**Hand-over after the visit to the restaurant fitter**

The customer equips and services noodle restaurants that cannot find enough runners. It wants a line-following waiter robot: a friendly, person-like figure that carries a tray from kitchen to table, speaks to the guests, and drives home when they send it off with one simple touch. It plans on 60 a year. Its own fitters will look after them.

What it has to do:

- Carry 5 kg on the trays the restaurants already own: stainless, 420 x 348 mm over the rim, 32 mm deep. Rim between 700 and 900 mm above the floor.
- Follow the magnetic strip already laid, 1 mm thick, and read the 13.56 MHz floor tags. At least 0.4 m/s. The floors are level tile, often wet, and it must cross the strip with a full tray.
- Fit the room: at most 700 mm wide and 900 mm long, turning on the spot within a 1.2 m circle. Between 1.1 and 1.4 m tall.
- Stay upright when a guest shoves it sideways at the shoulder with 60 N, or leans a hand on the tray's rim with 150 N, loaded or empty.
- Notice feet and bags in its way across its full width. After the emergency stop is pressed it may roll 0.2 m at most.
- Run an 8-hour shift on one charge. 12 V supply, about 80 W with the drive at rated load.
- Survive spilt soup from above and mop water from below.
- Weigh no more than 45 kg empty, since two people lift it into a van.
- Let a fitter reach battery and electronics in the restaurant with hand tools.

Money: about 3,000 euros to build each one, and no more than 5,000 euros in tooling for the whole outside. How it is made, and by whom, is up to us.

---

**What the tray does to the rest**

The tray decides most of this robot. It hangs out in front, carries 5 kg, and guests will lean on it. My first mass budget says 35 kg empty, but a tally of the pieces comes nearer 39, so I use 39 for loads. With 5 kg on the tray that is 44 kg, or 430 N, with its centre by my estimate 61 mm ahead of the drive axle.

Moving arms would need motors that hold the tray all day. Guests take the food themselves, so I make the arms rigid. The upper arm drops 18° over 214 mm and the forearm runs level for 232 mm. That puts the tray's rim at 799 mm and its front edge 480 mm ahead of the axle.

The shells could carry the arms, but then every shell needs thick, accurate joints. I use an inner frame: an aluminium base plate, a 38.1 mm square steel column 82 mm behind the axle, and a beam across the shoulders. The shells carry little more than themselves. With 150 N on a front corner of the tray, the column sees about 110 N m forwards and 30 N m sideways. Its section modulus is 3,160 mm³, so the stress is 44 MPa.

Each arm is one bent stainless tube, 25.4 x 1.9 mm. The corner load puts nine tenths of the 150 N on one arm. The weakest section is the upper arm where the cover's screw passes: 80 N m over 580 mm³ gives about 140 MPa, against some 205 MPa at yield. A shoulder pin joins tube to beam. Its flat is drawn up against the beam's top wall, which levels the tray and carries the moment. At hands and elbows a spacer stands between the tube's top wall and the tray bar, so the screws clamp metal and never the plastic covers.

**Staying upright**

Two driven wheels, 480 mm apart on one axis, let it turn on the spot. Two front castors complete the stance. Their wheels touch the floor 177 mm ahead of the axle, so a hand on the middle of the front rim would tip the robot at 430 x 116 / 303 = 165 N. That is too near 150. Moving the castors forward fails because they must swivel inside the skirt. I hang a ball castor under the nose instead, 266 mm ahead and 2 mm off the floor, clear of the strip. It catches the nod, and the figure becomes 430 x 205 / 214 = 412 N.

Rear castors stop it falling backwards. If they were rigid they could lift the drive wheels off an uneven floor, so they sit on sprung plungers that press with only 12 N each.

The drives need some movement too. I hang each motor and wheel in a bent steel channel that pivots 120 mm ahead of the axle. Letting the body ride on the coil springs is tempting. A spring of 8.5 N/mm, 75 mm from the pivot, gives 3.3 N/mm at the tyre. A 60 N shove at 866 mm is 52 N m. The front castors can take up 190 N x 96 mm of that; the rest shifts 70 N from one wheel to the other, and each would move over 20 mm. So a rubber buffer on the channel's floor takes all that the spring does not, and the spring keeps the tyre down in a dip. Two dowels at each pivot block set the wheel straight.

**Grip on wet tile**

A 120 mm wheel at 75 rpm gives 0.47 m/s. The geared motors are rated at 2.7 N m, which is 2 x 2.7 / 0.06 = 90 N at the floor. Grip is the real limit. Loaded, the drive wheels carry 51% of the weight, 220 N, and at a friction of 0.25 that holds 55 N. The front castors carry about 190 N. To climb the 1 mm strip, 75 mm castors need 0.24 x 190 = 46 N. With 50 mm castors it would be 55 N, which leaves nothing for rolling drag, so the front ones are 75 mm.

The gearhead should carry no weight. An Oldham coupling passes torque to a 12 mm steel axle in two sealed 6201 bearings, which sit centred on the tyre. The whole robot on one wheel is 430 N for them. A sideways scrub of 215 N at the tread, over bearing centres 10 mm apart, brings each to about 1.5 kN, half of what a 6201 bears at rest.

**Seeing, stopping, running**

Four photoelectric sensors look out under the skirt's rim. Two beams cross 180 mm ahead of the nose and sweep the full width as the robot advances; two run along the flanks. An ultrasonic ranger in the belly and an infrared sensor under each front corner of the tray look higher up. Nothing looks behind, so the robot never backs: it drives on round its loop or turns. There is no bumper. The controller takes a motor current over 1.5 A for a second as a contact.

The stop button drops a relay, which lays the motor supply on a 2.7 ohm resistor. That brakes with about 36 N from full speed and fades as the robot slows, while the logic stays alive.

I expect 11 W for electronics and 20 W more while cruising, 40% of the time: 19 W, or 152 Wh a shift. A sealed lead battery of 240 Wh covers it. Lithium is lighter but dearer, and 6 kg on the base plate is weight in the right place.

**A skin without big tools**

An injection mould for a skirt 616 mm across would swallow the tooling money many times over. Fibreglass needs cheap moulds but hours of hand work on every piece. At 60 a year I vacuum-form the large shells in ABS over simple bucks, rout the openings, and fill and paint the seams. This wants open shapes with draft, so torso and head are each split in two. Ears, collars and the small fittings behind the skin are printed. Arm covers are turned from ABS bar. Brackets and decks are laser cut, and bent where needed.

Sealant closes the joint between skirt and torso, and foam tape seals the hatches. The bearings have their own seals against mop water.

**Wiring, building, reaching in**

Battery and motor leads stay in the base. One loom climbs the back of the column to the panel, the arms and the head, with keyed plugs and service loops so that panel and face board can be connected outside their seats. The panel is tilted up 20° so that a standing waiter can read it.

The column bolts to the base plate first, then floor sensors, castors and drives go on underneath. Battery and boards follow. Skirt and torso are joined on the bench and lowered over the column as one body. Then come beam, neck, arms, shoulder deck and head. The front hatch leaves 240 x 116 mm clear, and the battery, 181 x 77 mm end on, is meant to slide out through it. The boards draw out behind on their own deck.

**Check against the note**

- Payload: met; the stresses above include 5 kg and reach 140 MPa of 205. Tray: not shown; the rails' ends leave 325 mm for a pan drawn 323 long, but the note gives only rim and depth, so the owned trays must be measured. Rim at 799 mm, within 700 to 900: met.
- Width 616 of 700, length 788 of 900, height 1,263 mm with the crown button, within 1,100 to 1,400: met. Turning circle 1,030 mm of 1,200, set by the tray's corners: met.
- Speed: met, 0.47 m/s against 0.4. Crossing the strip on wet tile: to be tested; 46 N needed, 55 N of grip.
- Strip, tags, speech and send-off: guide sensors, tag reader, ear speakers and crown button are drawn; reading height, loudness and a seated guest's reach are to be tested.
- Side shove: to be tested. On rigid supports it tips at about 95 N, or at 430 x 137 / 866 = 68 N if pushed obliquely forwards with a front castor turned inwards, and lean on the rubber takes some of that: an estimated 0.6° at 65 N shifts the centre by less than 9 of the 137 mm, which leaves over 63 N.
- Hand on the rim: to be tested. The worst place is a front corner, 430 x 137 / 287 = 205 N before lean, which cuts the margin noticeably. There the nearer tray rail takes 168 N at its end, 107 mm beyond the front tray bar. A rail 25 mm wide would see 168 x 107 / 94 = 191 MPa, close under the 205 MPa at yield, and a bent rail can spill hot soup. So the rails are 40 mm wide: even with all 5 kg at that end too, (168 + 49) x 107 / 151 = 154 MPa. An empty tray that only rested in them would tilt under a hand on its side rim, 150 N x 27 mm against its own 10 N x 183 mm, which can let a guest fall. So each rail has a catch, a stainless strip on a post beside the tray, which the waiter turns over the rim; the one on the far side then holds the tray down with some 6 N. Its lock nut is drawn up until the strip turns stiffly. The catches cost the waiter one more move at each change of tray, and one left open holds nothing, a hazard that remains until a spring is added to shut it and the nut is eased to let it turn.
- Obstacles: to be tested, above all the current threshold, since a contact at 45 N lies close under the wet grip.
- Stopping: to be tested. The fading brake alone would take 44 x 0.47² / 36 = 0.27 m; some 10 N of drag in wheels and gears should bring that to about 0.16 m. Without that drag it misses the 0.2 m, so the resistor must be lowered until it brakes with 44 x 0.47² / 0.2 = 49 N, still under the wet grip.
- 8 hours and 80 W: to be tested; the shift should use 63% of the battery.
- Soup and mop water: to be tested. The scoop in the shoulder deck holds a puddle that has to be wiped out. The wheels turn in open slots in the base plate and can throw water at the switchgear; they need covers, which aren't in the model yet.
- Mass: met, about 39 kg of 45.
- Access: not sure for the battery, whose top at 186 mm passes under an opening that ends at 188; the skirt's scatter can use that up, so the opening must be raised. The boards' deck fits through the rear hatch, but reaching its inner screws over the boards is to be tested. Lifting the body off means taking off head, arms and shoulder beam first, and changing a speaker means cutting the ear's sealant.
- Cost and tooling: not costed; before release the pieces must be priced against 3,000 euros and the bucks against 5,000. Formed shells, printed fittings, the lead battery and rigid arms serve it.

design.py (build123d, millimetres) builds the pieces and their assembly, and ends with product, the parts list, where each made piece names the folder of its shop programs. Its other words: bodies: what moves as one, the first standing still; joins: how the copies of a body hold; joints: a tree, each at 0 in the pose drawn; stops: copies that meet at the end of a range; rolls: how it runs on the floor; springs: their two ends; cables: drawn only; order: each copy with the way it comes from, and how far; show: about six seconds of the product at work; along: threaded on before the wire is fixed; carries: the load of its use; yearly: how many are made in a year; spec: the ratings, loads, sizes and flows of such a product; drives: what moves each axis; tools: tool points with their payload. Part 1 of 4:

FILE: design.py
"""Line-following waiter robot: formed shells on a metal chassis with two drive wheels, four castors and an anti-tip ball.

The robot faces -x, its left side is -y, and the origin lies on the floor between the drive wheels.
"""

import functools
import math

from build123d import *


# ---- Stock
PLATE_T = 3.04  # swing brackets
THICK_T = 4.76  # column foot, neck, lower deck, tray rails, tray catches and their feet
HEAVY_T = 6.35  # base plate and tray bars, which take threads up to M6
HEAD_PLATE_T = 9.53  # tapped top of the column
DECK_T = 2.28  # aluminium sheet
WALL = 3
BOND = 0.2  # bond line between a shell and what is glued into it
SEAM_GAP = 1  # round the hatches and the shoulder collars
TRIM = 0.3  # trimmed edges of the shells stand back so far
BLUNT = 1.2  # chamfer on the knife edges of printed pieces
EDGE_BREAK = 0.3  # on the cut edges of the tray's bars, rails and catches, which hands meet; not drawn
CLEAR = {3: 3.4, 4: 4.5, 5: 5.5, 6: 6.6, 8: 9}  # clearance holes
PITCH = {3: 0.5, 4: 0.7, 5: 0.8, 6: 1, 8: 1.25, 10: 1.5, 20: 1.5}
TAP_ROOM = 4  # a tap drill goes this much deeper than the thread
INSERT_L = {3: 4, 4: 6, 5: 7}  # knurled brass inserts
THIN_NUTS = {8: (13, 4), 20: (30, 10)}  # ISO 4035: across flats, height
SIDES = (-1, 1)  # left, right

# ---- Skirt and hatches
SKIRT_PROFILE = [(308, 20), (304, 70), (289, 128), (262, 184), (224, 235), (174, 279), (116, 313), (58, 333), (0, 339)]  # radius, height
SKIRT_Z = SKIRT_PROFILE[0][1]
WAIST_BLEND = 14
WAIST_GAP = 2  # takes the scatter of both shells, and is filled with sealant
SEAL_UP, SEAL_DOWN = 1.5, 4  # the bead, from the skirt's rim: it slopes up to the torso, so that spills run off
HATCH_W, HATCH_H, HATCH_Z, HATCH_R = 280, 130, 130, 7
HATCH_SCREWS = [(y * (HATCH_W / 2 - 10), HATCH_Z + z * (HATCH_H / 2 - 10)) for y in SIDES for z in SIDES]
HATCHES = [Rot(0, 0, a) for a in (0, 180)]  # battery and fuses in front; a like hatch behind for the boards
LEDGE_T, LEDGE_LAP, LEDGE_RIM, LEDGE_SILL = 8, 14, 20, 7
LEDGE_FOOT_T, LEDGE_FOOT_H = 3, 11  # the ledge's lower lap is thin, where the front castors swivel past
GASKET_W, GASKET_T, GASKET_FITTED, GASKET_PLAY = 5, 3, 2, 0.2  # foam tape in a groove behind each hatch's edge
BLOCK_R, BLOCK_W, BLOCK_H, BLOCK_IN = 265, 40, 24, 254  # blocks that carry the skirt
BLOCK_ANGLES = (45, 135, 225, 315)

# ---- Torso: depth before and behind the seam, half width
SEAM_X = 57
WAIST_Z, WAIST = 250, (146, 106, 154)
CHEST_Z, CHEST = 896, (150, 191, 199)
SWELL, BELT_Z = 1.2, 305  # how late the torso widens; where it leaves the skirt
WAIST_X, WAIST_PCD, WAIST_BORE, WAIST_FLANGE, WAIST_RING_H = 36, 220, 196, 8, 28
WAIST_SCREWS = [(WAIST_X + WAIST_PCD / 2 * math.cos(math.radians(a)), WAIST_PCD / 2 * math.sin(math.radians(a))) for a in range(30, 360, 60)]
LIP_DOWN, LIP_UP, LIP_T = 11, 7, 12  # ring behind the deck's seam
STRIP_W, STRIP_T = 24, 6  # two lengths of strip back each side seam, from the waist ring to the shoulder lip
STRIP_Z = WAIST_Z + WAIST_RING_H + BOND
STRIP_L = (CHEST_Z - LIP_DOWN - STRIP_Z) / 2 - BOND
SONAR_Z, SONAR_PITCH, SONAR_CAN, SONAR_X = 428, 26, 16, -76

# ---- Shoulder deck: share of the way from the rim to the neck, height
NECK_X, NECK_D, DECK_Z = 102, 104, 943
DECK = [(0, 896), (0.007, 903), (0.03, 910), (0.07, 917), (0.12, 922), (0.18, 926), (0.25, 929), (0.35, 932), (0.5, 936), (0.7, 940), (0.85, 942), (1, DECK_Z)]
SCOOP_DEPTH, SCOOP_X, SCOOP_TIP_X, SCOOP_TIP_Y, SCOOP_BACK, SCOOP_RIM, SCOOP_FRONT = 24, 12, 52, 135, 40, 0.14, 0.3
DECK_SCREW_R, DECK_SCREW_ANGLES = 33, (60, 180, 300)

# ---- Back panel: a desk that stands out of the back and is tilted up to a standing waiter
PANEL_X, PANEL_Z, PANEL_W, PANEL_H, PANEL_TILT = 267, 790, 158, 108, 20
PANEL_ROOT, PANEL_THROAT = 202, 235  # x of the frame's inner end, and of the start of its narrow bore
PANEL_LAP, PANEL_GAP, PANEL_SEAT = 8, 1, 12
PANEL_SCREWS = [(u, v) for u in (-73, 73) for v in (-48, 48)]
KEY_AT, STOP_AT, CHARGE_AT = (-49, 12), (49, 12), (-49, -28)
KEYPAD_AT, KEYPAD_CUT, READOUT_AT, READOUT_CUT = (0, -14), (46, 52), (0, 31), (45, 20)

# ---- Head
HEAD_R, HEAD_Z = 152, 1109
HEAD_TURN, NECK_SWING = -7, 20  # set by hand
HEAD_SEAM_TILT, HEAD_RING_W = 20, 16  # the seam is filled and sanded flush
VISOR_TILT, VISOR_W, VISOR_H, VISOR_BOW, VISOR_CORNER, VISOR_GAP = 6, 160, 112, 5, 9, 0.5
VISOR_SCREWS = [(u, v) for u in (-70, 70) for v in (-43, 43)]
FACE_FLOOR, FACE_LAP, FACE_FLARE, FACE_POST = 84, 9, 27, 16
FACE_BOARD, FACE_HOLES, FACE_WAYS = (110, 70), (100, 60), [(86, 78), (126, 46)]
EAR_AHEAD, EAR_DOWN, EAR_BASE, EAR_TIP, EAR_OUT, EAR_BLEND = 5, 6, 126, 54, 184, 20
EAR_ROOT = math.sqrt(HEAD_R**2 - (EAR_BASE / 2) ** 2)
EAR_SEAT, EAR_SOUND_Z, EAR_SOUND, EAR_SOUND_BEVEL, EAR_WIRE, EAR_WIRE_ANGLE = 169, 174, (6, 14), 1, 10, 12
EAR_PEG_ANGLE, EAR_BOSS, EAR_PEG, EAR_PEG_L, EAR_PEG_HOLE = 16, 11, 5, 8, 6.5
CROWN_HOLE = 19.5
COLLAR_GAP, COLLAR_PLAY = 1.2, 0.5  # over the deck, round the post
HUB_D, HUB_TOP, POST_TOP, LOCK_Z = 44, 1002, 997, 951
LOCK_RING_D, LOCK_RING_L, LOCK_RING_PLAY = 34.9, 14, 0.3
COLLAR_Z = DECK_Z + COLLAR_GAP

# ---- Arms
ARM_Y, SHOULDER_X, SHOULDER_Z = 246, 82, 866
ARM_DROP, UPPER_ARM, FOREARM = 18, 214, 232
ARM_D, ARM_WALL, ARM_BEND_R = 25.4, 1.9, 50.8
ARM_TAIL, ARM_NOSE, ARM_BORE = 21, 15, 26
ELBOW_X = SHOULDER_X - UPPER_ARM * math.cos(math.radians(ARM_DROP))
ELBOW_Z = SHOULDER_Z - UPPER_ARM * math.sin(math.radians(ARM_DROP))
HAND_X = ELBOW_X - FOREARM
PEAR_R, PEAR_TAPER, PEAR_NOSE, PEAR_MOUTH, PEAR_COLLAR, PEAR_SCREW = 58, 22, 84, 19, 88, 58
PEAR_ROOM, PEAR_FLOOR, PEAR_SOCKET, PEAR_SEAT = 74, 22, 32, 30
PEAR_RIM, PEAR_RIM_X, PEAR_RIM_R = 36, -22, 48  # a land round the socket, in place of a feather edge: its height, where it starts to rise with the nose, and its radius there
ELBOW_R, ELBOW_ARC, ELBOW_SCREW = 35, 66, 24
ELBOW_WELL_Z, ELBOW_RISE, ELBOW_ROOM = 16, 11, 10
HAND_WRIST, HAND_GIRTH, HAND_FLANK, HAND_TIP = (42, 15), (9, 34), (-52, 16.5), -61  # along, radius
HAND_WIRE, HAND_BORE = -26, -34
WELL_D, BAR_DROP = 9.5, 38
TRAY_SPACER_D, TRAY_SOCKET, SLEEVE_BEVEL = 9.525, 10, 0.5
TRAY_SPACER_L = round(BAR_DROP + math.sqrt((ARM_D / 2 - ARM_WALL) ** 2 - (TRAY_SPACER_D / 2 - SLEEVE_BEVEL) ** 2), 1)  # up to the inside of the tube's top wall
PIN_D, PIN_HEAD, PIN_SHANK, PIN_IN, PIN_FLAT, PIN_HOLE = 44, 40, 30, 120, 19, 38
PIN_LAND, PIN_LAND_END = 12, 184  # the flat on the shank, above its axis
PIN_SCREWS, PIN_TAP = (135, 165), 16
ARM_WIRE_R, ARM_WIRE_D = 31, 13  # behind the tube's tail; a 3-way plug passes
ARM_PLUG, ARM_PLUG_Y = (10, 26, 8), 140  # on the back of the beam
ARM_WIRE_AT = (SHOULDER_X + ARM_WIRE_R * math.cos(math.radians(ARM_DROP)), SHOULDER_Z + ARM_WIRE_R * math.sin(math.radians(ARM_DROP)))

# ---- Tray
TRAY_X, TRAY_L, TRAY_W, TRAY_H, TRAY_CORNER, TRAY_RIM, TRAY_FLARE, TRAY_T = -306, 348, 420, 32, 30, 8, 13, 0.7
BAR_W, BAR_OVER = 25, 9
BAR_Z = ELBOW_Z - BAR_DROP  # top of the bars
BAR_XS = (HAND_X, ELBOW_X - ELBOW_SCREW)
RAIL_Y, RAIL_W, RAIL_L, RAIL_UP = 168.5, 40, 335, 26
CATCH_X, CATCH_Y, CATCH_W, CATCH_REACH, CATCH_FOOT, CATCH_POST = -270, 220, 14, 12, 45, 38  # the post lifts the catch 1.2 clear of the tray's rim
TRAY_Z = BAR_Z + THICK_T
EYE_X, EYE_BOX, EYE_HOLES = -434, (34, 26, 13.6), 18
BOWL_AT, BOWL_D, BOWL_FOOT, BOWL_H = (-345, -48), 274, 150, 76

# ---- Chassis
BASE_R, BASE_Z = 280, 100
BASE_TOP = BASE_Z + HEAVY_T
CASTOR_X, TAIL_X, CASTOR_Y = 207, 228, 96  # front and rear castors, as far out as they swivel inside the skirt
ROLLER_X, ROLLER_GAP, ROLLER_POST_D = -266, 2, 25.4  # the anti-tip ball under the nose hangs clear of floor and guide strip
WIRE_HOLES = [(60, -85), (60, 85)]
LOOP_XS, LOOP_Y, LOOP_D, LOOP_ARM = (-76, 70), 133, 12, 13  # P-clips along both sides
EDGE_HOLES = [(-140, -160), (122, -160), (122, 160)]
PILLARS = [(x, y) for x in (-140, 140) for y in (-120, 120)]  # under the waist deck
LOWER_PILLARS = [(x, y) for x in (140, 254) for y in (-46, 46)]
PILLAR_AF, PILLAR_TAP, LOWER_PILLAR = 12.7, 15, 20
LOWER_Z = BASE_TOP + LOWER_PILLAR
LOWER_TOP = LOWER_Z + THICK_T
LOWER_R, LOWER_DECK = 268, [(148, 234), (130, 124)]  # front edge and width of the deck, and of its tongue between the pillars
WAIST_DECK, WAIST_WINDOW = (196, 330, 316), 190  # radius, length, width
COLUMN, COLUMN_WALL = 38.1, 1.9
FOOT, FOOT_HOLES = (90, 110), (60, 84)
COLUMN_HEAD, YOKE_BOLTS = (50, 116), 84
BEAM_L, BEAM_WALL, SLEEVE_D = 350, 3, 12.7
BEAM_Z = SHOULDER_Z + PIN_LAND + BEAM_WALL - COLUMN  # its underside; the pins' flats are drawn up against its top wall
COLUMN_Z, COLUMN_TOP = BASE_TOP + THICK_T, BEAM_Z - HEAD_PLATE_T
NECK_PLATE, NECK_PLATE_X, NECK_WIRE = (62, 108), 93, 19
POST_D, POST_WALL, POST_FLANGE, POST_GROOVE = 25.4, 3, 78, (23.4, 5.5)
SHIM_T, SHIMS = 0.91, 3  # none to six go under the neck plate, to bring the shoulder deck down onto the torso's rim
POST_Z = BEAM_Z + COLUMN + SHIMS * SHIM_T + THICK_T
TIE_ZS = (232, 640)

# ---- Battery, 12 V 20 Ah, on its side
BATTERY, BATTERY_X, BATTERY_PAD = (167, 181, 77), -76, 3
POLE_D, POLE_PROUD, POLE_Y, POLE_Z = 12, 4, 72, 60
BOOT_D, BOOT_L, BOOT_WIRE = 17, 7, 4.2
PAD, PAD_Y = (150, 28), 72
FOAM, FOAM_FITTED = (20, 80, 6), 4  # strips in the hoop and on the front stop take up the battery's tolerance
HOOP_W, HOOP_FOOT, HOOP_HOLES = 90, 24, 60
HOOP_Y = BATTERY[1] / 2 + FOAM_FITTED + DECK_T / 2  # middle of each leg
HOOP_SCREWS = [(BATTERY_X + x * HOOP_HOLES / 2, y * (HOOP_Y + 15)) for x in SIDES for y in SIDES]
STOP_ANGLE, STOP_HOLES, STOP_HOLE_X = (90, 21, 32), 60, 14  # width, foot, height: too short to span the poles
STOP_XS = [BATTERY_X - BATTERY[0] / 2 - FOAM_FITTED, BATTERY_X + BATTERY[0] / 2]
STOP_SCREWS = [(x + s * STOP_HOLE_X, y * STOP_HOLES / 2) for s, x in zip(SIDES, STOP_XS) for y in SIDES]

# ---- Floor sensors
HANGER_W, HANGER_FOOT, HANGER_DROP, HANGER_HOLES, HANGER_HOLE_X = 62, 24, 72, 40, 15
HANGERS = [(-112, 1), (112, -1), (-46, 1)]  # x of the leg's back, and the way that its foot points
HANGER_SCREWS = [(x + s * HANGER_HOLE_X, y * HANGER_HOLES / 2) for x, s in HANGERS for y in SIDES]
SENSOR_Z, SENSOR_SLOT = 40, 12
GUIDE, READER = (20, 160, 30), (36, 104, 30)

# ---- Toe sensors
# They look out under the skirt's rim. Two beams cross 180 ahead of the nose and so sweep the whole width; two run straight ahead along the flanks.
TOE_Z, TOE_BOX, TOE_HOLES, TOE_TAP = 19, (20, 31, 11), 25.4, 7
TOE_GLAND_X, TOE_GLAND_D, TOE_GLAND_H, TOE_WAY = 4, 8, 8, 12  # the lead's plug passes the hole in the shelf
TOE_BEAMS = {"cross": (-148, 238, 35), "flank": (-80, 270, 0)}  # on the right: x, y, turn inward
TOE_SHELF = [(-66, 226), (-66, 288), (-86, 288), (-165, 252), (-144, 222)]
TOE_PILLARS = [(-104, 240), (-76, 236)]
TOE_LEAD_X, TOE_LEAD_Y = -90, 154  # under the base plate the leads cross the swing, then run aft

# ---- Rear castors' plungers
PLUNGER_D, PLUNGER_PLAY, PLUNGER_LEAD, PLUNGER_AF, PLUNGER_HEAD = 14, 0.06, 0.3, 19.05, 5
PLUNGER_RANGE = [-1.5, 4]
BARREL_M, BARREL_HOLE, BARREL_NOSE, BARREL_AF, BARREL_HEAD, BARREL_THREAD_Z = 20, 20.5, 18, 25.4, 4, 88  # the plunger's guide, threaded M20 x 1.5 for an ISO 4035 nut
BARREL_RELIEF = (17.7, 3)  # diameter, width
TAIL_PAD_D, TAIL_PAD_T = 20, 3
TAIL_SPRING_OD, TAIL_SPRING_WIRE, TAIL_SPRING_COILS, TAIL_SPRING_FREE = 25, 1.6, 3, 27  # 1.7 N/mm, 12 N as fitted
STUD_ROOM = 2  # M8 thread to spare beyond a castor's stem

# ---- Drives; lengths along the axle count from the robot's middle
WHEEL_D, WHEEL_W, WHEEL_Y = 120, 30, 240
WHEEL_SLOT = (112, 44, WHEEL_Y + 2)  # in the base plate: length, width, y
AXLE_Z = WHEEL_D / 2
MOTOR_Y = WHEEL_Y - 72
CHEEK_Y = MOTOR_Y + PLATE_T + 50  # outer face of the outer cheek
SWING_Y = (MOTOR_Y + CHEEK_Y) / 2
SWING_X, SWING_Z, SWING_CORNER, SWING_PILOT = (-175, 68), (25, 88), 10, 38
SWING_FLOOR = SWING_Z[0] + PLATE_T
SWING_PIN_X, SWING_PIN_Z, SPRING_X = -120, 46, -45
PIVOT_BLOCK, PIVOT_SCREWS, PIVOT_TAP = (31.75, 69.85, 40.3), 22, 15  # with its bushes' flanges it leaves 0.66 of end play between the bent cheeks
DOWEL_D, DOWEL_L, DOWEL_IN, DOWELS = 5, 12, 6, 20  # pressed into the base plate, two for each pivot block set the wheel straight
DOWEL_FIT, DOWEL_DEEP, DOWEL_SLOT = 0.02, 7, (6, 5.04)  # the block takes one in a reamed hole and one in a slot, so that their distance may stray
# The body stands on the front castors and, through the ride buffers, on the drive wheels, which carry 66% of its weight, or 51% with 5 kg on the tray.
# A push of 65 N on the shoulder leans it 0.6 degrees. The springs, 8.5 N/mm and 68 N as fitted, keep 62 to 34 N on a tyre that drops into a dip.
SPRING_OD, SPRING_WIRE, SPRING_COILS, SPRING_FREE = 26, 3, 8, 80
SPRING_L = BASE_Z - SWING_FLOOR
SPRING_POST_D, SPRING_POST_L, SPRING_GUIDE_D, SPRING_GUIDE_L = 12.7, 64, 17.46, 32
BUFFER_POST_D, BUFFER_POST_L, BUFFER_TAP = 19.05, 49, 18
BUFFERS = [(50, -0.2), (-158, 3.5)]  # ride and droop buffer: x, gap over the swing's floor; each is set on its stud and locked by a nut
SWING_RANGE = [-0.5, 4]  # the wheel rises 1 into the rubber and drops 8
PIVOT_D, PIVOT_PLAY, PIVOT_BORE = 10, 0.04, 6.1  # sleeve on an M6 screw
PIVOT_L = CHEEK_Y - MOTOR_Y - 2 * PLATE_T
BEARING_BORE, BEARING_OD, BEARING_W, BEARING_RING = 12, 32, 10, 18.4  # 6201-2RS
BEARING_YS = (WHEEL_Y - BEARING_W, WHEEL_Y)
HOUSING_D, HOUSING_FLANGE, HOUSING_FLANGE_T, HOUSING_PCD, HOUSING_LIP, HOUSING_LIP_D, HOUSING_PILOT = 40, 63, 6, 52, 2, 26, 2.5
SPACER_D, SPACER_L = 17, 4
HUB_Y = WHEEL_Y + BEARING_W + SPACER_L
HUB_L, HUB_BOSS, HUB_WEB, RIM_D, RIM_FLANGE, RIM_BORE = 16, 28, 5, 96, 100, 86
AXLE_START, AXLE_COLLAR_Y, AXLE_END = WHEEL_Y - 41, WHEEL_Y - 26, WHEEL_Y + 45
AXLE_END_D, AXLE_COLLAR, AXLE_FLAT, AXLE_PLAY, AXLE_THREAD = 10, 17, 0.8, 0.03, 10
KEYWAY_Y, KEYWAY_DEPTH, KEYWAY_HUB = HUB_Y + 7.5, 2.5, 1.8  # DIN 6885
COUPLING_Y, COUPLING_D, COUPLING_L, COUPLING_HUB, COUPLING_SCREW, COUPLING_TONGUE = MOTOR_Y + 10, 30, 33, 12, 6, 8

# ---- Boards and switchgear
BOARD_T, BOARD_EDGE, BOARD_CORNER = 1.6, 5, 3
DRIVER_BOARD, DRIVER_AT = (80, 56), [(191, -86), (191, 86)]
CONTROL_BOARD, CONTROL_AT = (80, 108), (205, 0)
RELAY_AT, FUSE_AT, TERMINALS_AT, RESISTOR_AT = (-176, 148), (-195, 113), (146, 0), (-84, 172)
VOICE_AT, RADIO_AT = (185, -137), (185, 137)
RELAY, FUSE, TERMINALS, MODULE, RESISTOR = (30, 30, 30), (34, 24, 22), (41, 22, 16), (38, 30, 12), (38, 20, 12)
POLE_PITCH, POLE_WAYS, PLUG_H = 8, 5, 7
# Plugs: x, y on the board, poles, turn
DRIVER_PLUGS = {"supply": (-33, 0, 2, -90), "motor": (33, 0, 2, 90), "signal": (-12, 22, 8, 0), "encoder": (14, 22, 4, 0)}
CONTROL_PLUGS = {
    "left driver": (33, -32, 8, 90), "right driver": (33, 32, 8, 90), "supply": (33, 14, 2, 90), "charger": (33, 2.5, 2, 90), "key": (33, -13, 2, 90),
    "front guide": (-33, 38, 3, 90), "rear guide": (-33, 25, 3, 90), "reader": (-33, 11, 4, 90), "sonar": (-33, -4, 4, 90), "radio": (-33, -19, 4, 90), "panel": (-33, -34, 4, 90),
    "left eye": (-21, -47, 3, 0), "voice": (2, -47, 6, 0), "coil": (19, -47, 2, 0), "stop": (17, 47, 2, 0), "right eye": (-21, 47, 3, 0), "head": (-2, 47, 6, 0),
    "right flank toe": (20, -8.5, 3, 180), "right cross toe": (20, -16, 3, 180), "left cross toe": (20, -23.5, 3, 180), "left flank toe": (20, -31, 3, 180),
}
FACE_PLUGS = {"loom": (0, -24, 6, 0), "left ear": (30, -24, 2, 0), "right ear": (-30, -24, 2, 0), "crown": (0, 24, 2, 0)}
MODULE_EARS, EAR_T = 50, 2  # fixing ears of relay, resistor, fuse holder, terminal block and modules

UP = (Align.CENTER, Align.CENTER, Align.MIN)
DOWN = (Align.CENTER, Align.CENTER, Align.MAX)


# ---- Bought units
# Planetary gear motor, 42 mm, with encoder
MOTOR_D = 42  # gearbox diameter
MOTOR_MOTOR = 41.8  # motor diameter
MOTOR_GEAR = 43  # gearbox length, longer with each stage
MOTOR_CAN = 67  # motor length behind it
MOTOR_ENC = 14  # encoder's length behind the motor, without its plug; 0 without one
MOTOR_SHAFT = 8  # shaft diameter
MOTOR_FLAT = 7  # shaft thickness at the flat
MOTOR_CUT = 16  # length of the flat
MOTOR_E = 22  # shaft length from the front face
MOTOR_BOSS = 25  # centring boss diameter
MOTOR_BH = 2.5  # centring boss height
MOTOR_PCD = 32  # bolt circle
MOTOR_N = 4  # tapped holes
MOTOR_MS = 4  # thread of the holes
MOTOR_DEEP = 8  # depth of the holes
# Swivel castor, 75 mm
CASTOR_D = 75  # wheel diameter
CASTOR_W = 25  # tread width
CASTOR_H = 100  # total height, floor to plate top
CASTOR_PL = 77  # plate length
CASTOR_PW = 67  # plate width
CASTOR_PT = 2.5  # plate thickness
CASTOR_HX = 61.5  # bolt holes apart, along the plate's length
CASTOR_HY = 51.5  # bolt holes apart, along its width
CASTOR_HOLE = 8.2  # bolt hole
CASTOR_OFF = 30  # axle behind the swivel axis
CASTOR_HUB = 32  # hub length, between the fork's legs
CASTOR_AXLE = 8  # axle bolt
CASTOR_T = 2.5  # fork sheet thickness
CASTOR_RACE = 50  # diameter of the swivel bearing
CASTOR_RH = 9  # height of the swivel bearing
# Swivel castor with stem, 50 mm
TAIL_D = 50  # wheel diameter
TAIL_W = 18  # tread width
TAIL_H = 70  # height from the floor to the head's top
TAIL_OFF = 22  # axle's distance from the swivel axis
TAIL_HEAD = 36  # swivel head diameter
TAIL_CUP = 4  # height of the head's fixed cup
TAIL_T = 2  # sheet thickness of the fork
TAIL_KING = 12  # diameter of the king pin
TAIL_STEM = 8  # stem thread
TAIL_STEM_L = 15  # stem length above the head
TAIL_HUB = 22  # room between the fork's legs
TAIL_AXLE = 6  # axle diameter
# Ball castor with stem
ROLLER_BALL = 30  # ball diameter
ROLLER_CUP = 45  # cup diameter
ROLLER_H = 37  # from the seat to the floor
ROLLER_LIP = 26.8  # from the seat to the cup's lower edge
ROLLER_STEM = 8  # stem thread
ROLLER_L = 25  # stem length
# Rubber buffer with stud
BUFFER_D = 30  # diameter at the plate
BUFFER_TIP = 25.2  # diameter at the free end
BUFFER_H = 15  # height without the stud
BUFFER_STUD = 8  # stud thread
BUFFER_L = 20  # stud length
BUFFER_PLATE = 2  # thickness of the steel plate that backs the rubber
# Flanged sintered bush
BUSH_BORE = 10  # shaft diameter
BUSH_OD = 16  # outside diameter
BUSH_L = 10  # length in all, flange included
BUSH_FLANGE = 22  # flange diameter
BUSH_T = 3  # flange thickness
BUSH_CH = 0.4  # chamfers
# Circlip DIN 472
CLIP_T = 1.2  # ring thickness
CLIP_LUG = 5.4  # height of the lugs, across the ring
CLIP_B = 3.2  # ring's width opposite the gap
CLIP_HOLE = 2.5  # plier holes
CLIP_GROOVE = 33.7  # groove diameter
CLIP_GAP = 6.6  # gap between the lugs, fitted
# Parallel key DIN 6885
KEY_B = 4  # width
KEY_H = 4  # height
KEY_L = 10  # length over the round ends
KEY_CHAMFER = 0.2  # chamfer of the long edges
# Grommet
GROMMET_HOLE = 20  # hole in the panel
GROMMET_BORE = 15  # bore, for the cable
GROMMET_OD = 23.5  # flange diameter
GROMMET_F = 2  # flange thickness, each side
# Standoff
STANDOFF_M = 3  # both threads, major diameter
STANDOFF_PITCH = 0.5  # thread pitch
STANDOFF_L = 10  # length of the hexagon, the height that it gives
STANDOFF_STUD = 6  # stud length
STANDOFF_AF = 5.5  # width across flats
STANDOFF_DEPTH = 6  # female thread depth
# Emergency stop
ESTOP_D = 22  # threaded body in the hole
ESTOP_COLLAR = 29.5  # collar diameter
ESTOP_COLLAR_H = 11  # collar height
ESTOP_HEAD = 40  # mushroom head diameter
ESTOP_HEAD_H = 19  # head height
ESTOP_RISE = 39  # head's top above the panel, without a key
ESTOP_TRAVEL = 5  # travel to the latch
ESTOP_PANEL = DECK_T  # panel thickness that it is drawn for
ESTOP_MAX_PANEL = 5  # thickest panel
ESTOP_NUT = 29  # fixing ring diameter
ESTOP_NUT_H = 6  # fixing ring height
ESTOP_DEEP = 47  # depth behind the panel's front, without solder tabs
ESTOP_BLOCK_W = 10  # width of one contact block
ESTOP_BLOCK_L = 38  # length of the contact blocks
ESTOP_BLOCKS = 1  # contact blocks side by side
ESTOP_SCREW = 5.5  # head of a terminal screw, turned from behind (0: solder tabs)
# Key switch
KEYSW_BEZEL = 30  # bezel diameter
KEYSW_RIM = 9  # bezel height above the panel
KEYSW_FACE = 19  # diameter of the turning part in the bezel
KEYSW_TALL = 42  # highest point above the panel
KEYSW_DRAWN = 45  # pointer as drawn, left of upright
KEYSW_PANEL = DECK_T  # panel thickness that the nut is drawn for
KEYSW_BLOCKS = 1  # contact blocks, side by side
KEYSW_DEPTH = 45  # depth behind the panel's front, without wires
# Charging socket GX16
GX_PC = 7.6  # pins' circle
GX_PIND = 2  # pin diameter
GX_THREAD = 16  # thread, pitch 1 mm
GX_FRONT = 11.5  # from the panel's back to the front end
GX_FLANGE = 19  # flange diameter
GX_FT = 2.5  # flange thickness
GX_BACK = 7.5  # from the panel's back to the insert's end
GX_CUP = 4.5  # length of the solder cups
GX_L = 23.5  # length overall
GX_INSIDE = 13.2  # bore for the plug
GX_NUT = 18  # nut across flats
GX_NUTT = 2  # nut thickness
# Crown button
BUTTON_BARREL = 19  # barrel thread, major diameter
BUTTON_HEAD = 22  # head diameter
BUTTON_HEAD_H = 2  # head height
BUTTON_BUTTON = 14.5  # button diameter
BUTTON_RAISE = 0.3  # how far the button stands above the head
BUTTON_TRAVEL = 2.5  # button travel
BUTTON_THREAD_L = 16  # threaded length behind the panel's front
BUTTON_DEPTH = 30  # depth behind the panel's front, without the tabs
BUTTON_TABS = [[-4.75, 0], [0, 0], [4.75, 0]]  # tabs' places, x and y
BUTTON_TAB_L = 7  # tab length
BUTTON_NUT = 22  # nut across flats
BUTTON_PANEL = 3.25  # panel thickness for which the nut is drawn
# Speaker
SPEAKER_D = 50  # outside diameter
SPEAKER_H = 16  # depth over all
SPEAKER_RIM = 3  # width of the gasket on the rim
SPEAKER_RIM_H = 1  # gasket thickness
SPEAKER_TRAY = 8  # basket depth, rim to floor
SPEAKER_FLOOR = 39  # diameter of the basket's floor
SPEAKER_CUP = 25  # magnet cup diameter
SPEAKER_VENT = 5  # vents in the floor


# ================================================================ shared shapes
def polar(radius, angle):
    return radius * math.cos(math.radians(angle)), radius * math.sin(math.radians(angle))


def corners(length, width, at=(0, 0)):
    return [(at[0] + x * length / 2, at[1] + y * width / 2) for x in SIDES for y in SIDES]


def board_holes(size, at=(0, 0)):
    return corners(size[0] - 2 * BOARD_EDGE, size[1] - 2 * BOARD_EDGE, at)


def ears(at, turn=0):
    x, y = polar(MODULE_EARS / 2, turn)
    return [(at[0] + s * x, at[1] + s * y) for s in SIDES]


def facing(origin, z_dir, x_dir=None):
    return Plane(origin=Vector(origin), x_dir=x_dir, z_dir=Vector(z_dir)).location


def ease(t):
    t = min(max(t, 0), 1)
    return t * t * (3 - 2 * t)


def girth(z):
    """The torso's depths and half width at a height."""
    share = ease(((z - WAIST_Z) / (CHEST_Z - WAIST_Z)) ** SWELL)
    return [low + (high - low) * share for low, high in zip(WAIST, CHEST)]


TORSO = [(z, *girth(z)) for z in (WAIST_Z + (CHEST_Z - WAIST_Z) * k / 12 for k in range(13))]
FRONT = Plane((0, 0, 0), (0, -1, 0), (-1, 0, 0))  # seen from the front
BACK = Plane.YZ  # seen from behind
PANEL = BACK.offset(PANEL_X).location * Pos(0, PANEL_Z) * Rot(-PANEL_TILT, 0, 0)


@functools.cache
def dome_line(inset):
    outside = Edge.make_spline([(r, 0, z) for r, z in SKIRT_PROFILE], [(-0.04, 0, 1), (-1, 0, 0)], scale=False)
    points = [outside @ (k / 16) + (outside % (k / 16)).cross(Vector(0, 1, 0)) * inset for k in range(17)]
    return Edge.make_spline([(points[0].X, 0, SKIRT_Z), *points[1:-1], (0, 0, points[-1].Z)], [outside % 0, outside % 1], scale=False)


@functools.cache
def dome(inset=0):
    """The skirt's solid bell, less inset all over."""
    line = dome_line(inset)
    with BuildPart() as bell:
        revolve(Face(Wire([line, *Wire.make_polygon([line @ 1, (0, 0, SKIRT_Z), line @ 0], close=False).edges()])), Axis.Z)
    return bell.part


def front_wall(outer, inner):
    """The front third of the bell's wall, between two depths."""
    a, b = (dome_line(inset).trim(0.03, 0.6) for inset in (outer, inner))
    with BuildPart() as wall:
        revolve(Face(Wire([a, Edge.make_line(a @ 1, b @ 1), b, Edge.make_line(b @ 0, a @ 0)])).rotate(Axis.Z, 120), Axis.Z, 120)
    return wall.part


def on_dome(y, z, inset=0):
    """A place on the front of the bell, with z along its normal."""
    line = dome_line(inset)
    point = line.intersect(Plane.XY.offset(z)).vertices()[0].center()
    normal, turn = (line % line.param_at_point(point)).cross(Vector(0, -1, 0)), 180 - math.degrees(math.asin(y / point.X))
    return facing(point.rotate(Axis.Z, turn), normal.rotate(Axis.Z, turn))


def oval(z, front, back, half, inset=0):
    """A section of the torso: two half ellipses that meet at the seam."""
    with BuildSketch(Plane.XY.offset(z)) as section:
        with BuildLine():
            EllipticalCenterArc((SEAM_X, 0), front - inset, half - inset, 90, arc_size=180)
            EllipticalCenterArc((SEAM_X, 0), back - inset, half - inset, -90, arc_size=180)
        make_face()
    return section.sketch.face()


def waist_outline(z, inset=0):
    return oval(z, *girth(BELT_Z), inset - WAIST_GAP)


@functools.cache
def trunk(inset=0):
    """The solid torso, less inset all round."""
    with BuildPart() as solid:
        loft([oval(*row, inset) for row in TORSO])
    return solid.part


@functools.cache
def bell(inset=0):
    """The bell with the stump of the waist blended in."""
    with BuildPart() as solid:
        add(dome(inset))
        loft([waist_outline(WAIST_Z, inset + 1), waist_outline(WAIST_Z + 120, inset + 4)])
        fillet(solid.edges().filter_by(lambda e: WAIST_Z < e.bounding_box().min.Z and e.bounding_box().max.Z < SKIRT_PROFILE[-1][1] and e.length > 200), WAIST_BLEND + inset)
    return solid.part


def hatch_outline(grow=0):
    with BuildSketch(FRONT) as outline:
        with Locations((0, HATCH_Z)):
            RectangleRounded(HATCH_W + 2 * grow, HATCH_H + 2 * grow, HATCH_R + grow)
    return outline.sketch


def deck_point(share, z, angle):
    """The deck's outside: an even fall from the neck to the rim, less the crescent scoop."""
    front, back, half = CHEST
    c, s = polar(1, angle)
    rim = Vector(SEAM_X + (back if c > 0 else front) * c, half * s)
    x, y, _ = rim + (Vector(NECK_X + NECK_D / 2 * c, NECK_D / 2 * s) - rim) * share
    behind = SCOOP_X + (SCOOP_TIP_X - SCOOP_X) * (y / SCOOP_TIP_Y) ** 2
    return Vector(x, y, z - SCOOP_DEPTH * ease((behind - x) / SCOOP_BACK) * ease((share - SCOOP_RIM) / SCOOP_FRONT))


@functools.cache
def deck_body(inset=0, rings=30, spokes=96):
    fall = Edge.make_spline([(share * 150, z) for share, z in DECK], [(0.05, 1), (1, 0.03)], scale=False)
    at = lambda t, angle: deck_point((fall @ t).X / 150, (fall @ t).Y, angle)
    sections = []
    for k in range(rings + 1):
        t, points = k / rings, []
        for angle in (360 * n / spokes for n in range(spokes)):
            inward = (at(min(t + 0.002, 1), angle) - at(max(t - 0.002, 0), angle)).cross(at(t, angle + 0.3) - at(t, angle - 0.3)).normalized()
            point = at(t, angle) + inward * inset
            points.append((point.X, point.Y, CHEST_Z - inset / 2 if k == 0 else DECK_Z - inset if k == rings else point.Z))
        sections.append(Wire([Edge.make_spline(points, periodic=True, parameters=list(range(spokes + 1)))]))
    return Solid.make_loft(sections)


# Frames in the head, about its centre
HEAD_FRONT = Rot(0, HEAD_SEAM_TILT - 90, 0)
HEAD_BACK = Rot(0, HEAD_SEAM_TILT + 90, 0)
VISOR = Rot(0, -VISOR_TILT, 0) * FRONT.location
EAR_WAYS = [Vector(-math.tan(math.radians(EAR_AHEAD)), s, -math.tan(math.radians(EAR_DOWN))).normalized() for s in SIDES]
EARS = [facing((0, 0, 0), way, way.cross(Vector(0, 0, 1)).cross(way)) for way in EAR_WAYS]
EAR_PEG_WAYS = [Rot(s * EAR_PEG_ANGLE, 0, 0) for s in SIDES]  # in an ear's frame
VISOR_WAYS = [Vector(u, v, math.sqrt(HEAD_R**2 - u * u - v * v)).normalized() for u, v in VISOR_SCREWS]


def visor_outline(grow=0):
    w, h = VISOR_W / 2 + grow, VISOR_H / 2 + grow
    ends = [(w - VISOR_BOW / 2, VISOR_BOW - h), (w - VISOR_BOW / 2, h - VISOR_BOW), (VISOR_BOW / 2 - w, h - VISOR_BOW), (VISOR_BOW / 2 - w, VISOR_BOW - h)]
    with BuildSketch() as outline:
        with BuildLine():
            for k, middle in enumerate([(w, 0), (0, h), (-w, 0), (0, -h)]):
                ThreePointArc(ends[k], middle, ends[(k + 1) % 4])
        make_face()
        fillet(outline.vertices(), max(VISOR_CORNER + grow, 4))
    return outline.sketch


@functools.cache
def ball(radius):
    """A ball whose poles lie on x, clear of the cuts along z."""
    with BuildPart() as solid:
        Sphere(radius, rotation=(0, 90, 0))
    return solid.part


def ear_pegs(half):
    """The holes for the ears' pegs in one half of the head, in its frame."""
    return [place for place in (half.inverse() * ear * way for ear in EARS for way in EAR_PEG_WAYS) if place.z_axis.direction.Z > 0]


def half_ball():
    with BuildPart() as shell:
        Sphere(HEAD_R, arc_size1=0, align=None)
        Sphere(HEAD_R - WALL, arc_size1=0, align=None, mode=Mode.SUBTRACT)
        split(bisect_by=Plane.XY.offset(TRIM))
    return shell.part


# ================================================================ formed shells
def make_skirt():
    with BuildPart() as skirt:
        add(bell())
        add(bell(WALL), mode=Mode.SUBTRACT)
        extrude(waist_outline(WAIST_Z), 150, mode=Mode.SUBTRACT)
        extrude(hatch_outline(), 2 * BASE_R, both=True, mode=Mode.SUBTRACT)
    return skirt.part


def make_hatch():
    with BuildPart() as hatch:
        add(front_wall(0, WALL))
        extrude(hatch_outline(-SEAM_GAP), 2 * BASE_R, mode=Mode.INTERSECT)
        with Locations(*[on_dome(y, z) for y, z in HATCH_SCREWS]):
            Cylinder(CLEAR[4] / 2, 4 * WALL, mode=Mode.SUBTRACT)
    return hatch.part


def torso_half(side, inset=0):
    """The solid front (-1) or back (1) of the torso."""
    sections = []
    for z, front, back, half in TORSO:
        with BuildSketch(Plane.XY.offset(z)) as section:
            with BuildLine():
                arc = EllipticalCenterArc((SEAM_X, 0), (back if side > 0 else front) - inset, half - inset, -90 * side, arc_size=180)
                Line(arc @ 1, arc @ 0)
            make_face()
        sections.append(section.sketch.face())
    with BuildPart() as solid:
        loft(sections)
    return solid.part


def torso_shell(side):
    with BuildPart() as shell:
        add(torso_half(side))
        add(torso_half(side, WALL), mode=Mode.SUBTRACT)
        with Locations((SEAM_X + side * (BASE_R + TRIM) / 2, 0, WAIST_Z + TRIM)):
            Box(BASE_R - TRIM, 2 * ARM_Y, CHEST_Z - WAIST_Z - 2 * TRIM, align=UP, mode=Mode.INTERSECT)
    return shell.part


def make_torso_front():
    with BuildPart() as shell:
        add(torso_shell(-1))
        with BuildSketch(FRONT):
            with Locations(*[(0, SONAR_Z + s * SONAR_PITCH / 2) for s in SIDES]):
                Circle(SONAR_CAN / 2 + 0.25)
        extrude(amount=BASE_R, mode=Mode.SUBTRACT)
    return shell.part


def panel_outline(grow=0, x=0):
    with BuildSketch(BACK.offset(x)) as outline:
        with Locations((0, PANEL_Z)):
            RectangleRounded(PANEL_W + 2 * grow, PANEL_H + 2 * grow, max(6 + grow, 3))
    return outline.sketch


def make_torso_back():
    with BuildPart() as shell:
        add(torso_shell(1))
        extrude(panel_outline(PANEL_GAP, PANEL_ROOT), 100, mode=Mode.SUBTRACT)
        with BuildSketch(Plane.XZ):  # for the shoulder pins and the arms' cables
            with Locations((SHOULDER_X, SHOULDER_Z)):
                Circle(PIN_HOLE / 2)
            with Locations(ARM_WIRE_AT):
                Circle(ARM_WIRE_D / 2)
        extrude(amount=ARM_Y, both=True, mode=Mode.SUBTRACT)
    return shell.part


def make_shoulder_deck():
    with BuildPart() as deck:
        add(deck_body())
        add(deck_body(WALL), mode=Mode.SUBTRACT)
        with Locations((NECK_X, 0, DECK_Z)):  # under the collar
            Cylinder(POST_D / 2 + 0.3, 4 * WALL, mode=Mode.SUBTRACT)
            with Locations(*[polar(DECK_SCREW_R, a) for a in DECK_SCREW_ANGLES]):
                Cylinder(CLEAR[4] / 2, 4 * WALL, mode=Mode.SUBTRACT)
    return deck.part


def make_head_front():
    with BuildPart() as shell:
        add(half_ball())
        extrude(HEAD_FRONT.inverse() * VISOR * visor_outline(), 2 * HEAD_R, mode=Mode.SUBTRACT)
        with Locations(HEAD_FRONT.inverse()):
            Cylinder(CROWN_HOLE / 2, 2 * HEAD_R, align=UP, mode=Mode.SUBTRACT)
        with Locations(*[HEAD_FRONT.inverse() * ear * Rot(0, EAR_WIRE_ANGLE, 0) for ear in EARS]):  # speaker leads
            Cylinder(EAR_WIRE / 2, 2 * HEAD_R, align=UP, mode=Mode.SUBTRACT)
        with Locations(*ear_pegs(HEAD_FRONT)):
            Cylinder(EAR_PEG_HOLE / 2, 2 * HEAD_R, align=UP, mode=Mode.SUBTRACT)
    return shell.part


def make_head_back():
    with BuildPart() as shell:
        add(half_ball())
        with Locations(HEAD_BACK.inverse()):
            Cylinder(HUB_D / 2 + 0.25, 2 * HEAD_R, align=DOWN, mode=Mode.SUBTRACT)
        with Locations(*ear_pegs(HEAD_BACK)):
            Cylinder(EAR_PEG_HOLE / 2, 2 * HEAD_R, align=UP, mode=Mode.SUBTRACT)
    return shell.part


def make_visor():
    with BuildPart() as visor:
        add(half_ball())
        extrude(visor_outline(-VISOR_GAP), 2 * HEAD_R, mode=Mode.INTERSECT)
        with Locations(*[facing(way * HEAD_R, way) for way in VISOR_WAYS]):
            Cylinder(CLEAR[3] / 2, 4 * WALL, mode=Mode.SUBTRACT)
    return visor.part


# ================================================================ printed covers and fittings
def knife_edges(part, sharper=72):
    """The edges whose two faces meet at less than an angle."""
    sides = {}
    for face in part.faces():
        for edge in face.edges():
            sides.setdefault(edge, []).append(face)
    wedge = lambda point, first, second: 180 - first.normal_at(point).get_angle(second.normal_at(point))
    return [edge for edge, faces in sides.items() if len(faces) == 2 and any(wedge(edge @ (k / 10), *faces) < sharper for k in range(1, 10, 2))]


def gasket_band(grow, outer, inner):
    """The band of the bell's wall behind a hatch's edge, between two depths."""
    with BuildPart() as band:
        extrude(hatch_outline(grow - GASKET_PLAY), 2 * BASE_R)
        extrude(hatch_outline(-grow - GASKET_PLAY - GASKET_W), 2 * BASE_R, mode=Mode.SUBTRACT)
        add(front_wall(outer, inner), mode=Mode.INTERSECT)
    return band.part


def make_hatch_ledge():
    groove = gasket_band(GASKET_PLAY, 0, WALL + GASKET_FITTED)
    with BuildPart() as relief:
        add(front_wall(WALL + BOND + LEDGE_FOOT_T, WALL + 2 * LEDGE_T))
        split(bisect_by=Plane.XY.offset(HATCH_Z - HATCH_H / 2 - LEDGE_LAP + LEDGE_FOOT_H), keep=Keep.BOTTOM)
    with BuildPart() as ledge:
        with BuildSketch(FRONT):
            with Locations((0, HATCH_Z)):
                RectangleRounded(HATCH_W + 2 * LEDGE_LAP, HATCH_H + 2 * LEDGE_LAP, LEDGE_LAP)
                RectangleRounded(HATCH_W - 2 * LEDGE_RIM, HATCH_H - 2 * LEDGE_SILL, HATCH_R, mode=Mode.SUBTRACT)  # battery and lower deck pass here
        extrude(amount=2 * BASE_R)
        add(front_wall(WALL + BOND, WALL + BOND + LEDGE_T), mode=Mode.INTERSECT)
        add(relief.part, mode=Mode.SUBTRACT)
        chamfer(knife_edges(ledge.part), BLUNT)
        add(groove, mode=Mode.SUBTRACT)
        chamfer(knife_edges(ledge.part), BLUNT / 2)
        with Locations(*[on_dome(y, z) for y, z in HATCH_SCREWS]):
            Cylinder(2.5, 6 * LEDGE_T, mode=Mode.SUBTRACT)  # M4 inserts
    return ledge.part


def make_skirt_block():
    with BuildPart() as block:
        with BuildSketch(Plane.XY.offset(BASE_TOP)):
            with Locations((-BLOCK_IN - BLOCK_W, 0)):
                RectangleRounded(2 * BLOCK_W, BLOCK_W, 6)
        extrude(amount=BLOCK_H)
        add(dome(WALL + BOND), mode=Mode.INTERSECT)
        with Locations((-BLOCK_R, 0, BASE_TOP)):
            Cylinder(3, BLOCK_H / 2, align=UP, mode=Mode.SUBTRACT)  # M5 insert
    return block.part


def make_waist_ring():
    with BuildPart() as ring:
        extrude(oval(WAIST_Z, *WAIST, WALL + BOND), WAIST_RING_H)
        extrude(oval(WAIST_Z + WAIST_FLANGE, *WAIST, 2 * WALL + BOND), WAIST_RING_H, mode=Mode.SUBTRACT)
        with BuildSketch(Plane.XY.offset(WAIST_Z)):
            with Locations((WAIST_X, 0)):
                Circle(WAIST_BORE / 2)
            with Locations(*WAIST_SCREWS):
                Circle(3)  # M5 inserts
        extrude(amount=WAIST_FLANGE, mode=Mode.SUBTRACT)
    return ring.part


def side_band(side, width, z, length, outer, inner):
    """A band of the torso's wall along a side seam, between two depths."""
    with BuildPart() as band:
        with Locations((SEAM_X, side * ARM_Y / 2, z)):
            Box(width, ARM_Y, length, align=UP)
        add(trunk(outer), mode=Mode.INTERSECT)
        add(trunk(inner), mode=Mode.SUBTRACT)
    return band.part


def seam_strip(side, z=STRIP_Z):
    return side_band(side, STRIP_W, z, STRIP_L, WALL + BOND / 2, WALL + BOND / 2 + STRIP_T)


def upper_seam_strip(side):
    plain = seam_strip(side, STRIP_Z + STRIP_L + BOND)
    with BuildPart() as strip:
        add(plain)
        with BuildSketch(Plane.XZ):  # the shoulder pin passes here
            SlotCenterPoint((SHOULDER_X, CHEST_Z), (SHOULDER_X, SHOULDER_Z), PIN_HOLE + 1)
        extrude(amount=ARM_Y, both=True, mode=Mode.SUBTRACT)
    return strip.part


def make_seam_strip_left():
    return seam_strip(-1)


def make_seam_strip_right():
    return seam_strip(1)


def make_upper_seam_strip_left():
    return upper_seam_strip(-1)


def make_upper_seam_strip_right():
    return upper_seam_strip(1)


def shoulder_lip(side):
    with BuildPart() as ring:
        loft([oval(CHEST_Z - LIP_DOWN, *girth(CHEST_Z - LIP_DOWN), WALL + BOND), oval(CHEST_Z, *CHEST, WALL + BOND), oval(CHEST_Z + LIP_UP, *CHEST, WALL + 2)], ruled=True)
        extrude(oval(CHEST_Z - LIP_DOWN, *CHEST, WALL + 1 + LIP_T), LIP_DOWN + LIP_UP, mode=Mode.SUBTRACT)
        split(bisect_by=Plane((0, side * BOND, 0), z_dir=(0, side, 0)))
    return ring.part


def make_shoulder_lip_left():
    return shoulder_lip(-1)


def make_shoulder_lip_right():
    return shoulder_lip(1)


def make_sonar_holder():
    with BuildPart() as holder:
        with BuildSketch(FRONT.offset(-SONAR_X)):
            with Locations((0, SONAR_Z)):
                RectangleRounded(SONAR_CAN + 14, SONAR_PITCH + SONAR_CAN + 14, 6)
            with Locations(*[(0, SONAR_Z + s * SONAR_PITCH / 2) for s in SIDES]):
                Circle(SONAR_CAN / 2 + 0.15, mode=Mode.SUBTRACT)
        extrude(amount=20)
        add(torso_half(-1, WALL + BOND), mode=Mode.INTERSECT)
    return holder.part

def make_panel_frame():  # its flange is bonded inside the back, its desk stands out through the opening
    with BuildPart() as frame:
        extrude(panel_outline(PANEL_LAP, PANEL_ROOT), 100)
        add(torso_half(1, WALL + BOND), mode=Mode.INTERSECT)
        extrude(panel_outline(PANEL_GAP - TRIM, PANEL_ROOT), 100)
        split(bisect_by=Plane(PANEL), keep=Keep.BOTTOM)
        chamfer(frame.faces().sort_by(PANEL.z_axis)[-1].edges(), BLUNT / 2)
        loft([panel_outline(-WALL, PANEL_ROOT), panel_outline(-PANEL_SEAT, PANEL_THROAT)], mode=Mode.SUBTRACT)
        extrude(panel_outline(-PANEL_SEAT, PANEL_THROAT), 100, mode=Mode.SUBTRACT)
        with BuildSketch(Plane(PANEL)):
            with Locations(*PANEL_SCREWS):
                Circle(2.5)  # M4 inserts
        extrude(amount=-INSERT_L[4] - 3, mode=Mode.SUBTRACT)
    return frame.part


def make_head_ring():
    with BuildPart() as ring:
        Cylinder(HEAD_R, HEAD_RING_W)
        Sphere(HEAD_R - WALL - BOND, mode=Mode.INTERSECT)
        Cylinder(HEAD_R - 2 * WALL, HEAD_RING_W, mode=Mode.SUBTRACT)
    return ring.part


def make_face_frame():
    inside = HEAD_R - WALL - BOND
    with BuildPart() as frame:
        loft([Pos(0, 0, FACE_FLOOR) * visor_outline(-FACE_LAP), Pos(0, 0, HEAD_R) * visor_outline(FACE_FLARE)])
        add(ball(inside), mode=Mode.INTERSECT)
        extrude(Pos(0, 0, FACE_FLOOR + WALL) * visor_outline(-FACE_LAP - WALL), HEAD_R, mode=Mode.SUBTRACT)  # well for the face board
        chamfer(knife_edges(frame.part), BLUNT)
        with BuildSketch(Plane.XY.offset(FACE_FLOOR)):
            for size in FACE_WAYS:  # for the board's plugs, and for a hand to reach the leads
                RectangleRounded(*size, 8)
        extrude(amount=WALL, mode=Mode.SUBTRACT)
        with Locations(*[(u, v, FACE_FLOOR) for u, v in corners(*FACE_HOLES)]):
            Cylinder(4.5, FACE_POST, align=UP)
        with Locations(*[(u, v, FACE_FLOOR + FACE_POST) for u, v in corners(*FACE_HOLES)]):
            Cylinder(2, 9, align=DOWN, mode=Mode.SUBTRACT)  # M3 inserts
        with Locations(*[facing(way * (inside - 0.2), way) for way in VISOR_WAYS]):
            Cylinder(5, 10, align=DOWN)
            Cylinder(2, 16, mode=Mode.SUBTRACT)  # M3 inserts
    return frame.part


EAR_CONE = [(0, EAR_ROOT), (EAR_BASE / 2, EAR_ROOT), (EAR_TIP / 2, EAR_OUT), (0, EAR_OUT)]


def ear_section():
    with BuildSketch() as section:
        Polygon(*EAR_CONE, align=None)
        fillet(section.vertices().group_by(Axis.Y)[-1].sort_by(Axis.X)[-1], 2)
        Circle(HEAD_R + BOND, mode=Mode.SUBTRACT)
        chamfer(section.vertices().sort_by(Axis.X)[-1], 1.5 * BLUNT)
    return section.sketch


def make_ear():
    base = EAR_ROOT
    radius = lambda z: EAR_BASE / 2 + (EAR_TIP - EAR_BASE) / 2 * (z - base) / (EAR_OUT - base)
    seat, low = SPEAKER_D / 2 + BOND, EAR_SEAT - 4
    with BuildPart() as room:  # for the speaker, between the bosses of two pegs
        add(turned([(0, base), (2 * radius(base) - 14, base), (2 * radius(low) - 10, low), (2 * seat, low), (2 * seat, EAR_SEAT), (2 * seat - 6, EAR_SEAT), (2 * seat - 6, EAR_OUT - WALL), (0, EAR_OUT - WALL)]))
        with Locations(*[way * Pos(0, 0, base) for way in EAR_PEG_WAYS]):
            Cylinder(EAR_BOSS / 2, EAR_OUT - base, align=UP, mode=Mode.SUBTRACT)
    with BuildPart() as ear:
        revolve(Plane.XZ * ear_section(), Axis.Z)
        add(room.part, mode=Mode.SUBTRACT)
        with Locations(*[(way * Pos(0, 0, HEAD_R - WALL / 2)).position - (0, 0, WALL) for way in EAR_PEG_WAYS]):
            Cylinder(EAR_PEG / 2, EAR_PEG_L, align=UP)  # pegs locate it in the head's wall
        chamfer(ear.edges().filter_by(GeomType.CIRCLE).filter_by(lambda e: abs(e.radius - EAR_PEG / 2) < 0.01), 0.5)
        with BuildSketch(*[Plane((0, 0, EAR_SOUND_Z), (0, 0, 1), (*polar(1, a), 0)) for a in (135, 180, 225)]):  # sound slots underneath
            RectangleRounded(*EAR_SOUND, 2.5)
        extrude(amount=EAR_BASE, mode=Mode.SUBTRACT)
        flank = ear.faces().filter_by(GeomType.CONE).sort_by(SortBy.AREA)[-1]
        chamfer([edge for mouth in flank.inner_wires() for edge in mouth.edges()], EAR_SOUND_BEVEL)
    return ear.part


def make_neck_collar():
    """Built about the head's centre."""
    foot = COLLAR_Z - HEAD_Z
    with BuildPart() as collar:
        with BuildSketch(Plane.XZ) as section:
            Polygon((0, foot), (NECK_D / 2 - 1, foot), (NECK_D / 2, foot + 1), (NECK_D / 2, -HEAD_R + 20), (0, -HEAD_R + 20), align=None)
            Circle(HEAD_R + BOND, mode=Mode.SUBTRACT)
            chamfer(section.vertices().sort_by(Axis.Y)[-1], BLUNT)
            Polygon((0, foot), (HUB_D / 2, foot), (HUB_D / 2, HUB_TOP - HEAD_Z - 1), (HUB_D / 2 - 1, HUB_TOP - HEAD_Z), (0, HUB_TOP - HEAD_Z), align=None)
            bore, top = (POST_D + COLLAR_PLAY) / 2, POST_TOP - HEAD_Z  # it rests on the post's end
            Polygon((0, foot), (bore, foot), (bore, top), (POST_D / 2 - POST_WALL, top), (POST_D / 2 - POST_WALL, 0), (0, 0), align=None, mode=Mode.SUBTRACT)
        revolve(axis=Axis.Z)
        with BuildSketch(Plane.XY.offset(foot)):  # the deck's screw heads end the swing in these slots
            for angle in DECK_SCREW_ANGLES:
                SlotArc(CenterArc((0, 0), DECK_SCREW_R, angle - NECK_SWING, 2 * NECK_SWING, mode=Mode.PRIVATE), 7.6)
        extrude(amount=4.5, mode=Mode.SUBTRACT)
        with Locations((0, 0, foot)):  # for the lock ring
            Cylinder(LOCK_RING_D / 2 + BOND, LOCK_RING_L, align=UP, mode=Mode.SUBTRACT)
        with Locations(facing((0, 0, LOCK_Z - HEAD_Z), (1, 0, 0))):  # the set screw lies here, and pins the collar to the ring
            Cylinder(CLEAR[5] / 2, NECK_D, align=UP, mode=Mode.SUBTRACT)
    return collar.part


def make_shoulder_collar():
    """Built about the right shoulder's centre; its inner end follows the torso."""
    with BuildPart() as collar:
        with BuildSketch(Plane.XZ.offset(PEAR_SOCKET)):
            Circle(PEAR_COLLAR / 2 - BOND)
            Circle(PEAR_ROOM / 2, mode=Mode.SUBTRACT)
        extrude(amount=PEAR_R)
        extrude(Pos(-SHOULDER_X, -ARM_Y) * oval(-PEAR_R, *CHEST, -SEAM_GAP), 2 * PEAR_R, mode=Mode.SUBTRACT)
    return collar.part


def pear_arcs():
    """Each cover's outline about x, as two runs of arcs from its widest girth: the end that takes the tube, then the other."""
    crown = CenterArc((0, 0), PEAR_R, 90, PEAR_TAPER)
    return [crown, TangentArc(crown @ 1, (-PEAR_NOSE, PEAR_MOUTH), tangent=crown % 1)], [CenterArc((0, 0), PEAR_R, 90, -90)]


def elbow_arcs():
    return [[CenterArc((0, 0), ELBOW_R, 90, s * ELBOW_ARC)] for s in SIDES]


def hand_arcs():
    flank = TangentArc(HAND_GIRTH, HAND_FLANK, tangent=(-1, 0))
    return [TangentArc(HAND_GIRTH, HAND_WRIST, tangent=(1, 0))], [flank, TangentArc(flank @ 1, (HAND_TIP, 0), tangent=flank % 1)]


def egg(first, second):
    a, b = first[-1] @ 1, second[-1] @ 1
    with BuildPart() as solid:
        with BuildSketch():
            with BuildLine():
                add(first + second)
                Polyline(a, (a.X, 0), *[(b.X, 0)] * (b.Y > 0.01), b)
            make_face()
        revolve(axis=Axis.X)
    return solid.part


def shoulder_cover(side):
    """A pear about the shoulder's centre, with its nose along the upper arm."""
    pear = egg(*pear_arcs())
    with BuildPart() as cover:
        add(pear)
        for y, d in ((PEAR_FLOOR, PEAR_ROOM), (-PEAR_SOCKET, PEAR_COLLAR)):  # room for pin and cable, socket for the collar
            with Locations(facing((0, side * y, 0), (0, -side, 0))):
                Cylinder(d / 2, 2 * PEAR_R, align=UP, mode=Mode.SUBTRACT)
        with BuildSketch():  # the land on the socket's rim
            with Locations((PEAR_RIM_X, -side * (PEAR_RIM + PEAR_RIM_R))):
                Circle(PEAR_RIM_R)
                Rectangle(2 * PEAR_R, 2 * PEAR_RIM_R, align=(Align.MIN, Align.CENTER))
        extrude(amount=PEAR_R, both=True, mode=Mode.SUBTRACT)
        with BuildSketch(Plane.YZ):
            Circle(ARM_BORE / 2)
        extrude(amount=-PEAR_NOSE, mode=Mode.SUBTRACT)
        with Locations((0, 0, 0), (-PEAR_SCREW, 0, PEAR_SEAT)):
            Cylinder(WELL_D / 2, PEAR_R, align=UP, mode=Mode.SUBTRACT)
        with Locations((-PEAR_SCREW, 0, 0)):
            Cylinder(CLEAR[4] / 2, PEAR_R, align=UP, mode=Mode.SUBTRACT)
            Cylinder(2, PEAR_R, align=DOWN, mode=Mode.SUBTRACT)  # M4 under the tube
    return cover.part


def make_shoulder_cover_left():
    return shoulder_cover(-1)


def make_shoulder_cover_right():
    return shoulder_cover(1)


def tray_screw_way(x):
    """Above the tube the well for a screw's head, under it the socket for a tray spacer. Both key the cover, and neither clamps it."""
    return Pos(x, 0, 0) * turned([(0, BAR_DROP), (WELL_D, BAR_DROP), (WELL_D, 0), (TRAY_SOCKET, 0), (TRAY_SOCKET, -BAR_DROP), (0, -BAR_DROP)])


def elbow_mouth():
    """Seen from behind: the bore opens upward, so that the ball slides onto the bend."""
    with BuildSketch() as mouth:
        with Locations((0, ELBOW_RISE / 2)):
            SlotCenterToCenter(ELBOW_RISE, ARM_BORE + 0.4, rotation=90)
    return mouth.sketch


def elbow_well(d):
    """The screw's well and the spacer's socket run out at the front, where they would leave a feather edge."""
    with BuildSketch() as well:
        SlotCenterPoint((-ELBOW_R, 0), (-ELBOW_SCREW, 0), d)
    return well.sketch


def make_elbow_cover():
    sphere = egg(*elbow_arcs())
    with BuildPart() as cover:
        add(sphere)
        Cylinder(ARM_BORE / 2, 2 * ELBOW_R, rotation=(0, 90, 0), mode=Mode.SUBTRACT)
        extrude(Plane.YZ.offset(-ELBOW_ROOM) * elbow_mouth(), 2 * ELBOW_R, mode=Mode.SUBTRACT)
        add(tray_screw_way(-ELBOW_SCREW), mode=Mode.SUBTRACT)
        for side, d in zip(SIDES, (TRAY_SOCKET, WELL_D)):
            extrude(Pos(0, 0, side * ELBOW_WELL_Z) * elbow_well(d), side * ELBOW_R, mode=Mode.SUBTRACT)
    return cover.part


def make_hand():
    body = egg(*hand_arcs())
    with BuildPart() as hand:
        add(body)
        with BuildSketch(Plane.YZ.offset(HAND_BORE)):
            Circle(ARM_BORE / 2)
        extrude(amount=FOREARM / 2, mode=Mode.SUBTRACT)
        add(tray_screw_way(0), mode=Mode.SUBTRACT)
        with Locations((HAND_WIRE, 0, 0)):  # sensor lead
            Cylinder(ARM_WIRE_D / 2, BAR_DROP, align=DOWN, mode=Mode.SUBTRACT)
    return hand.part
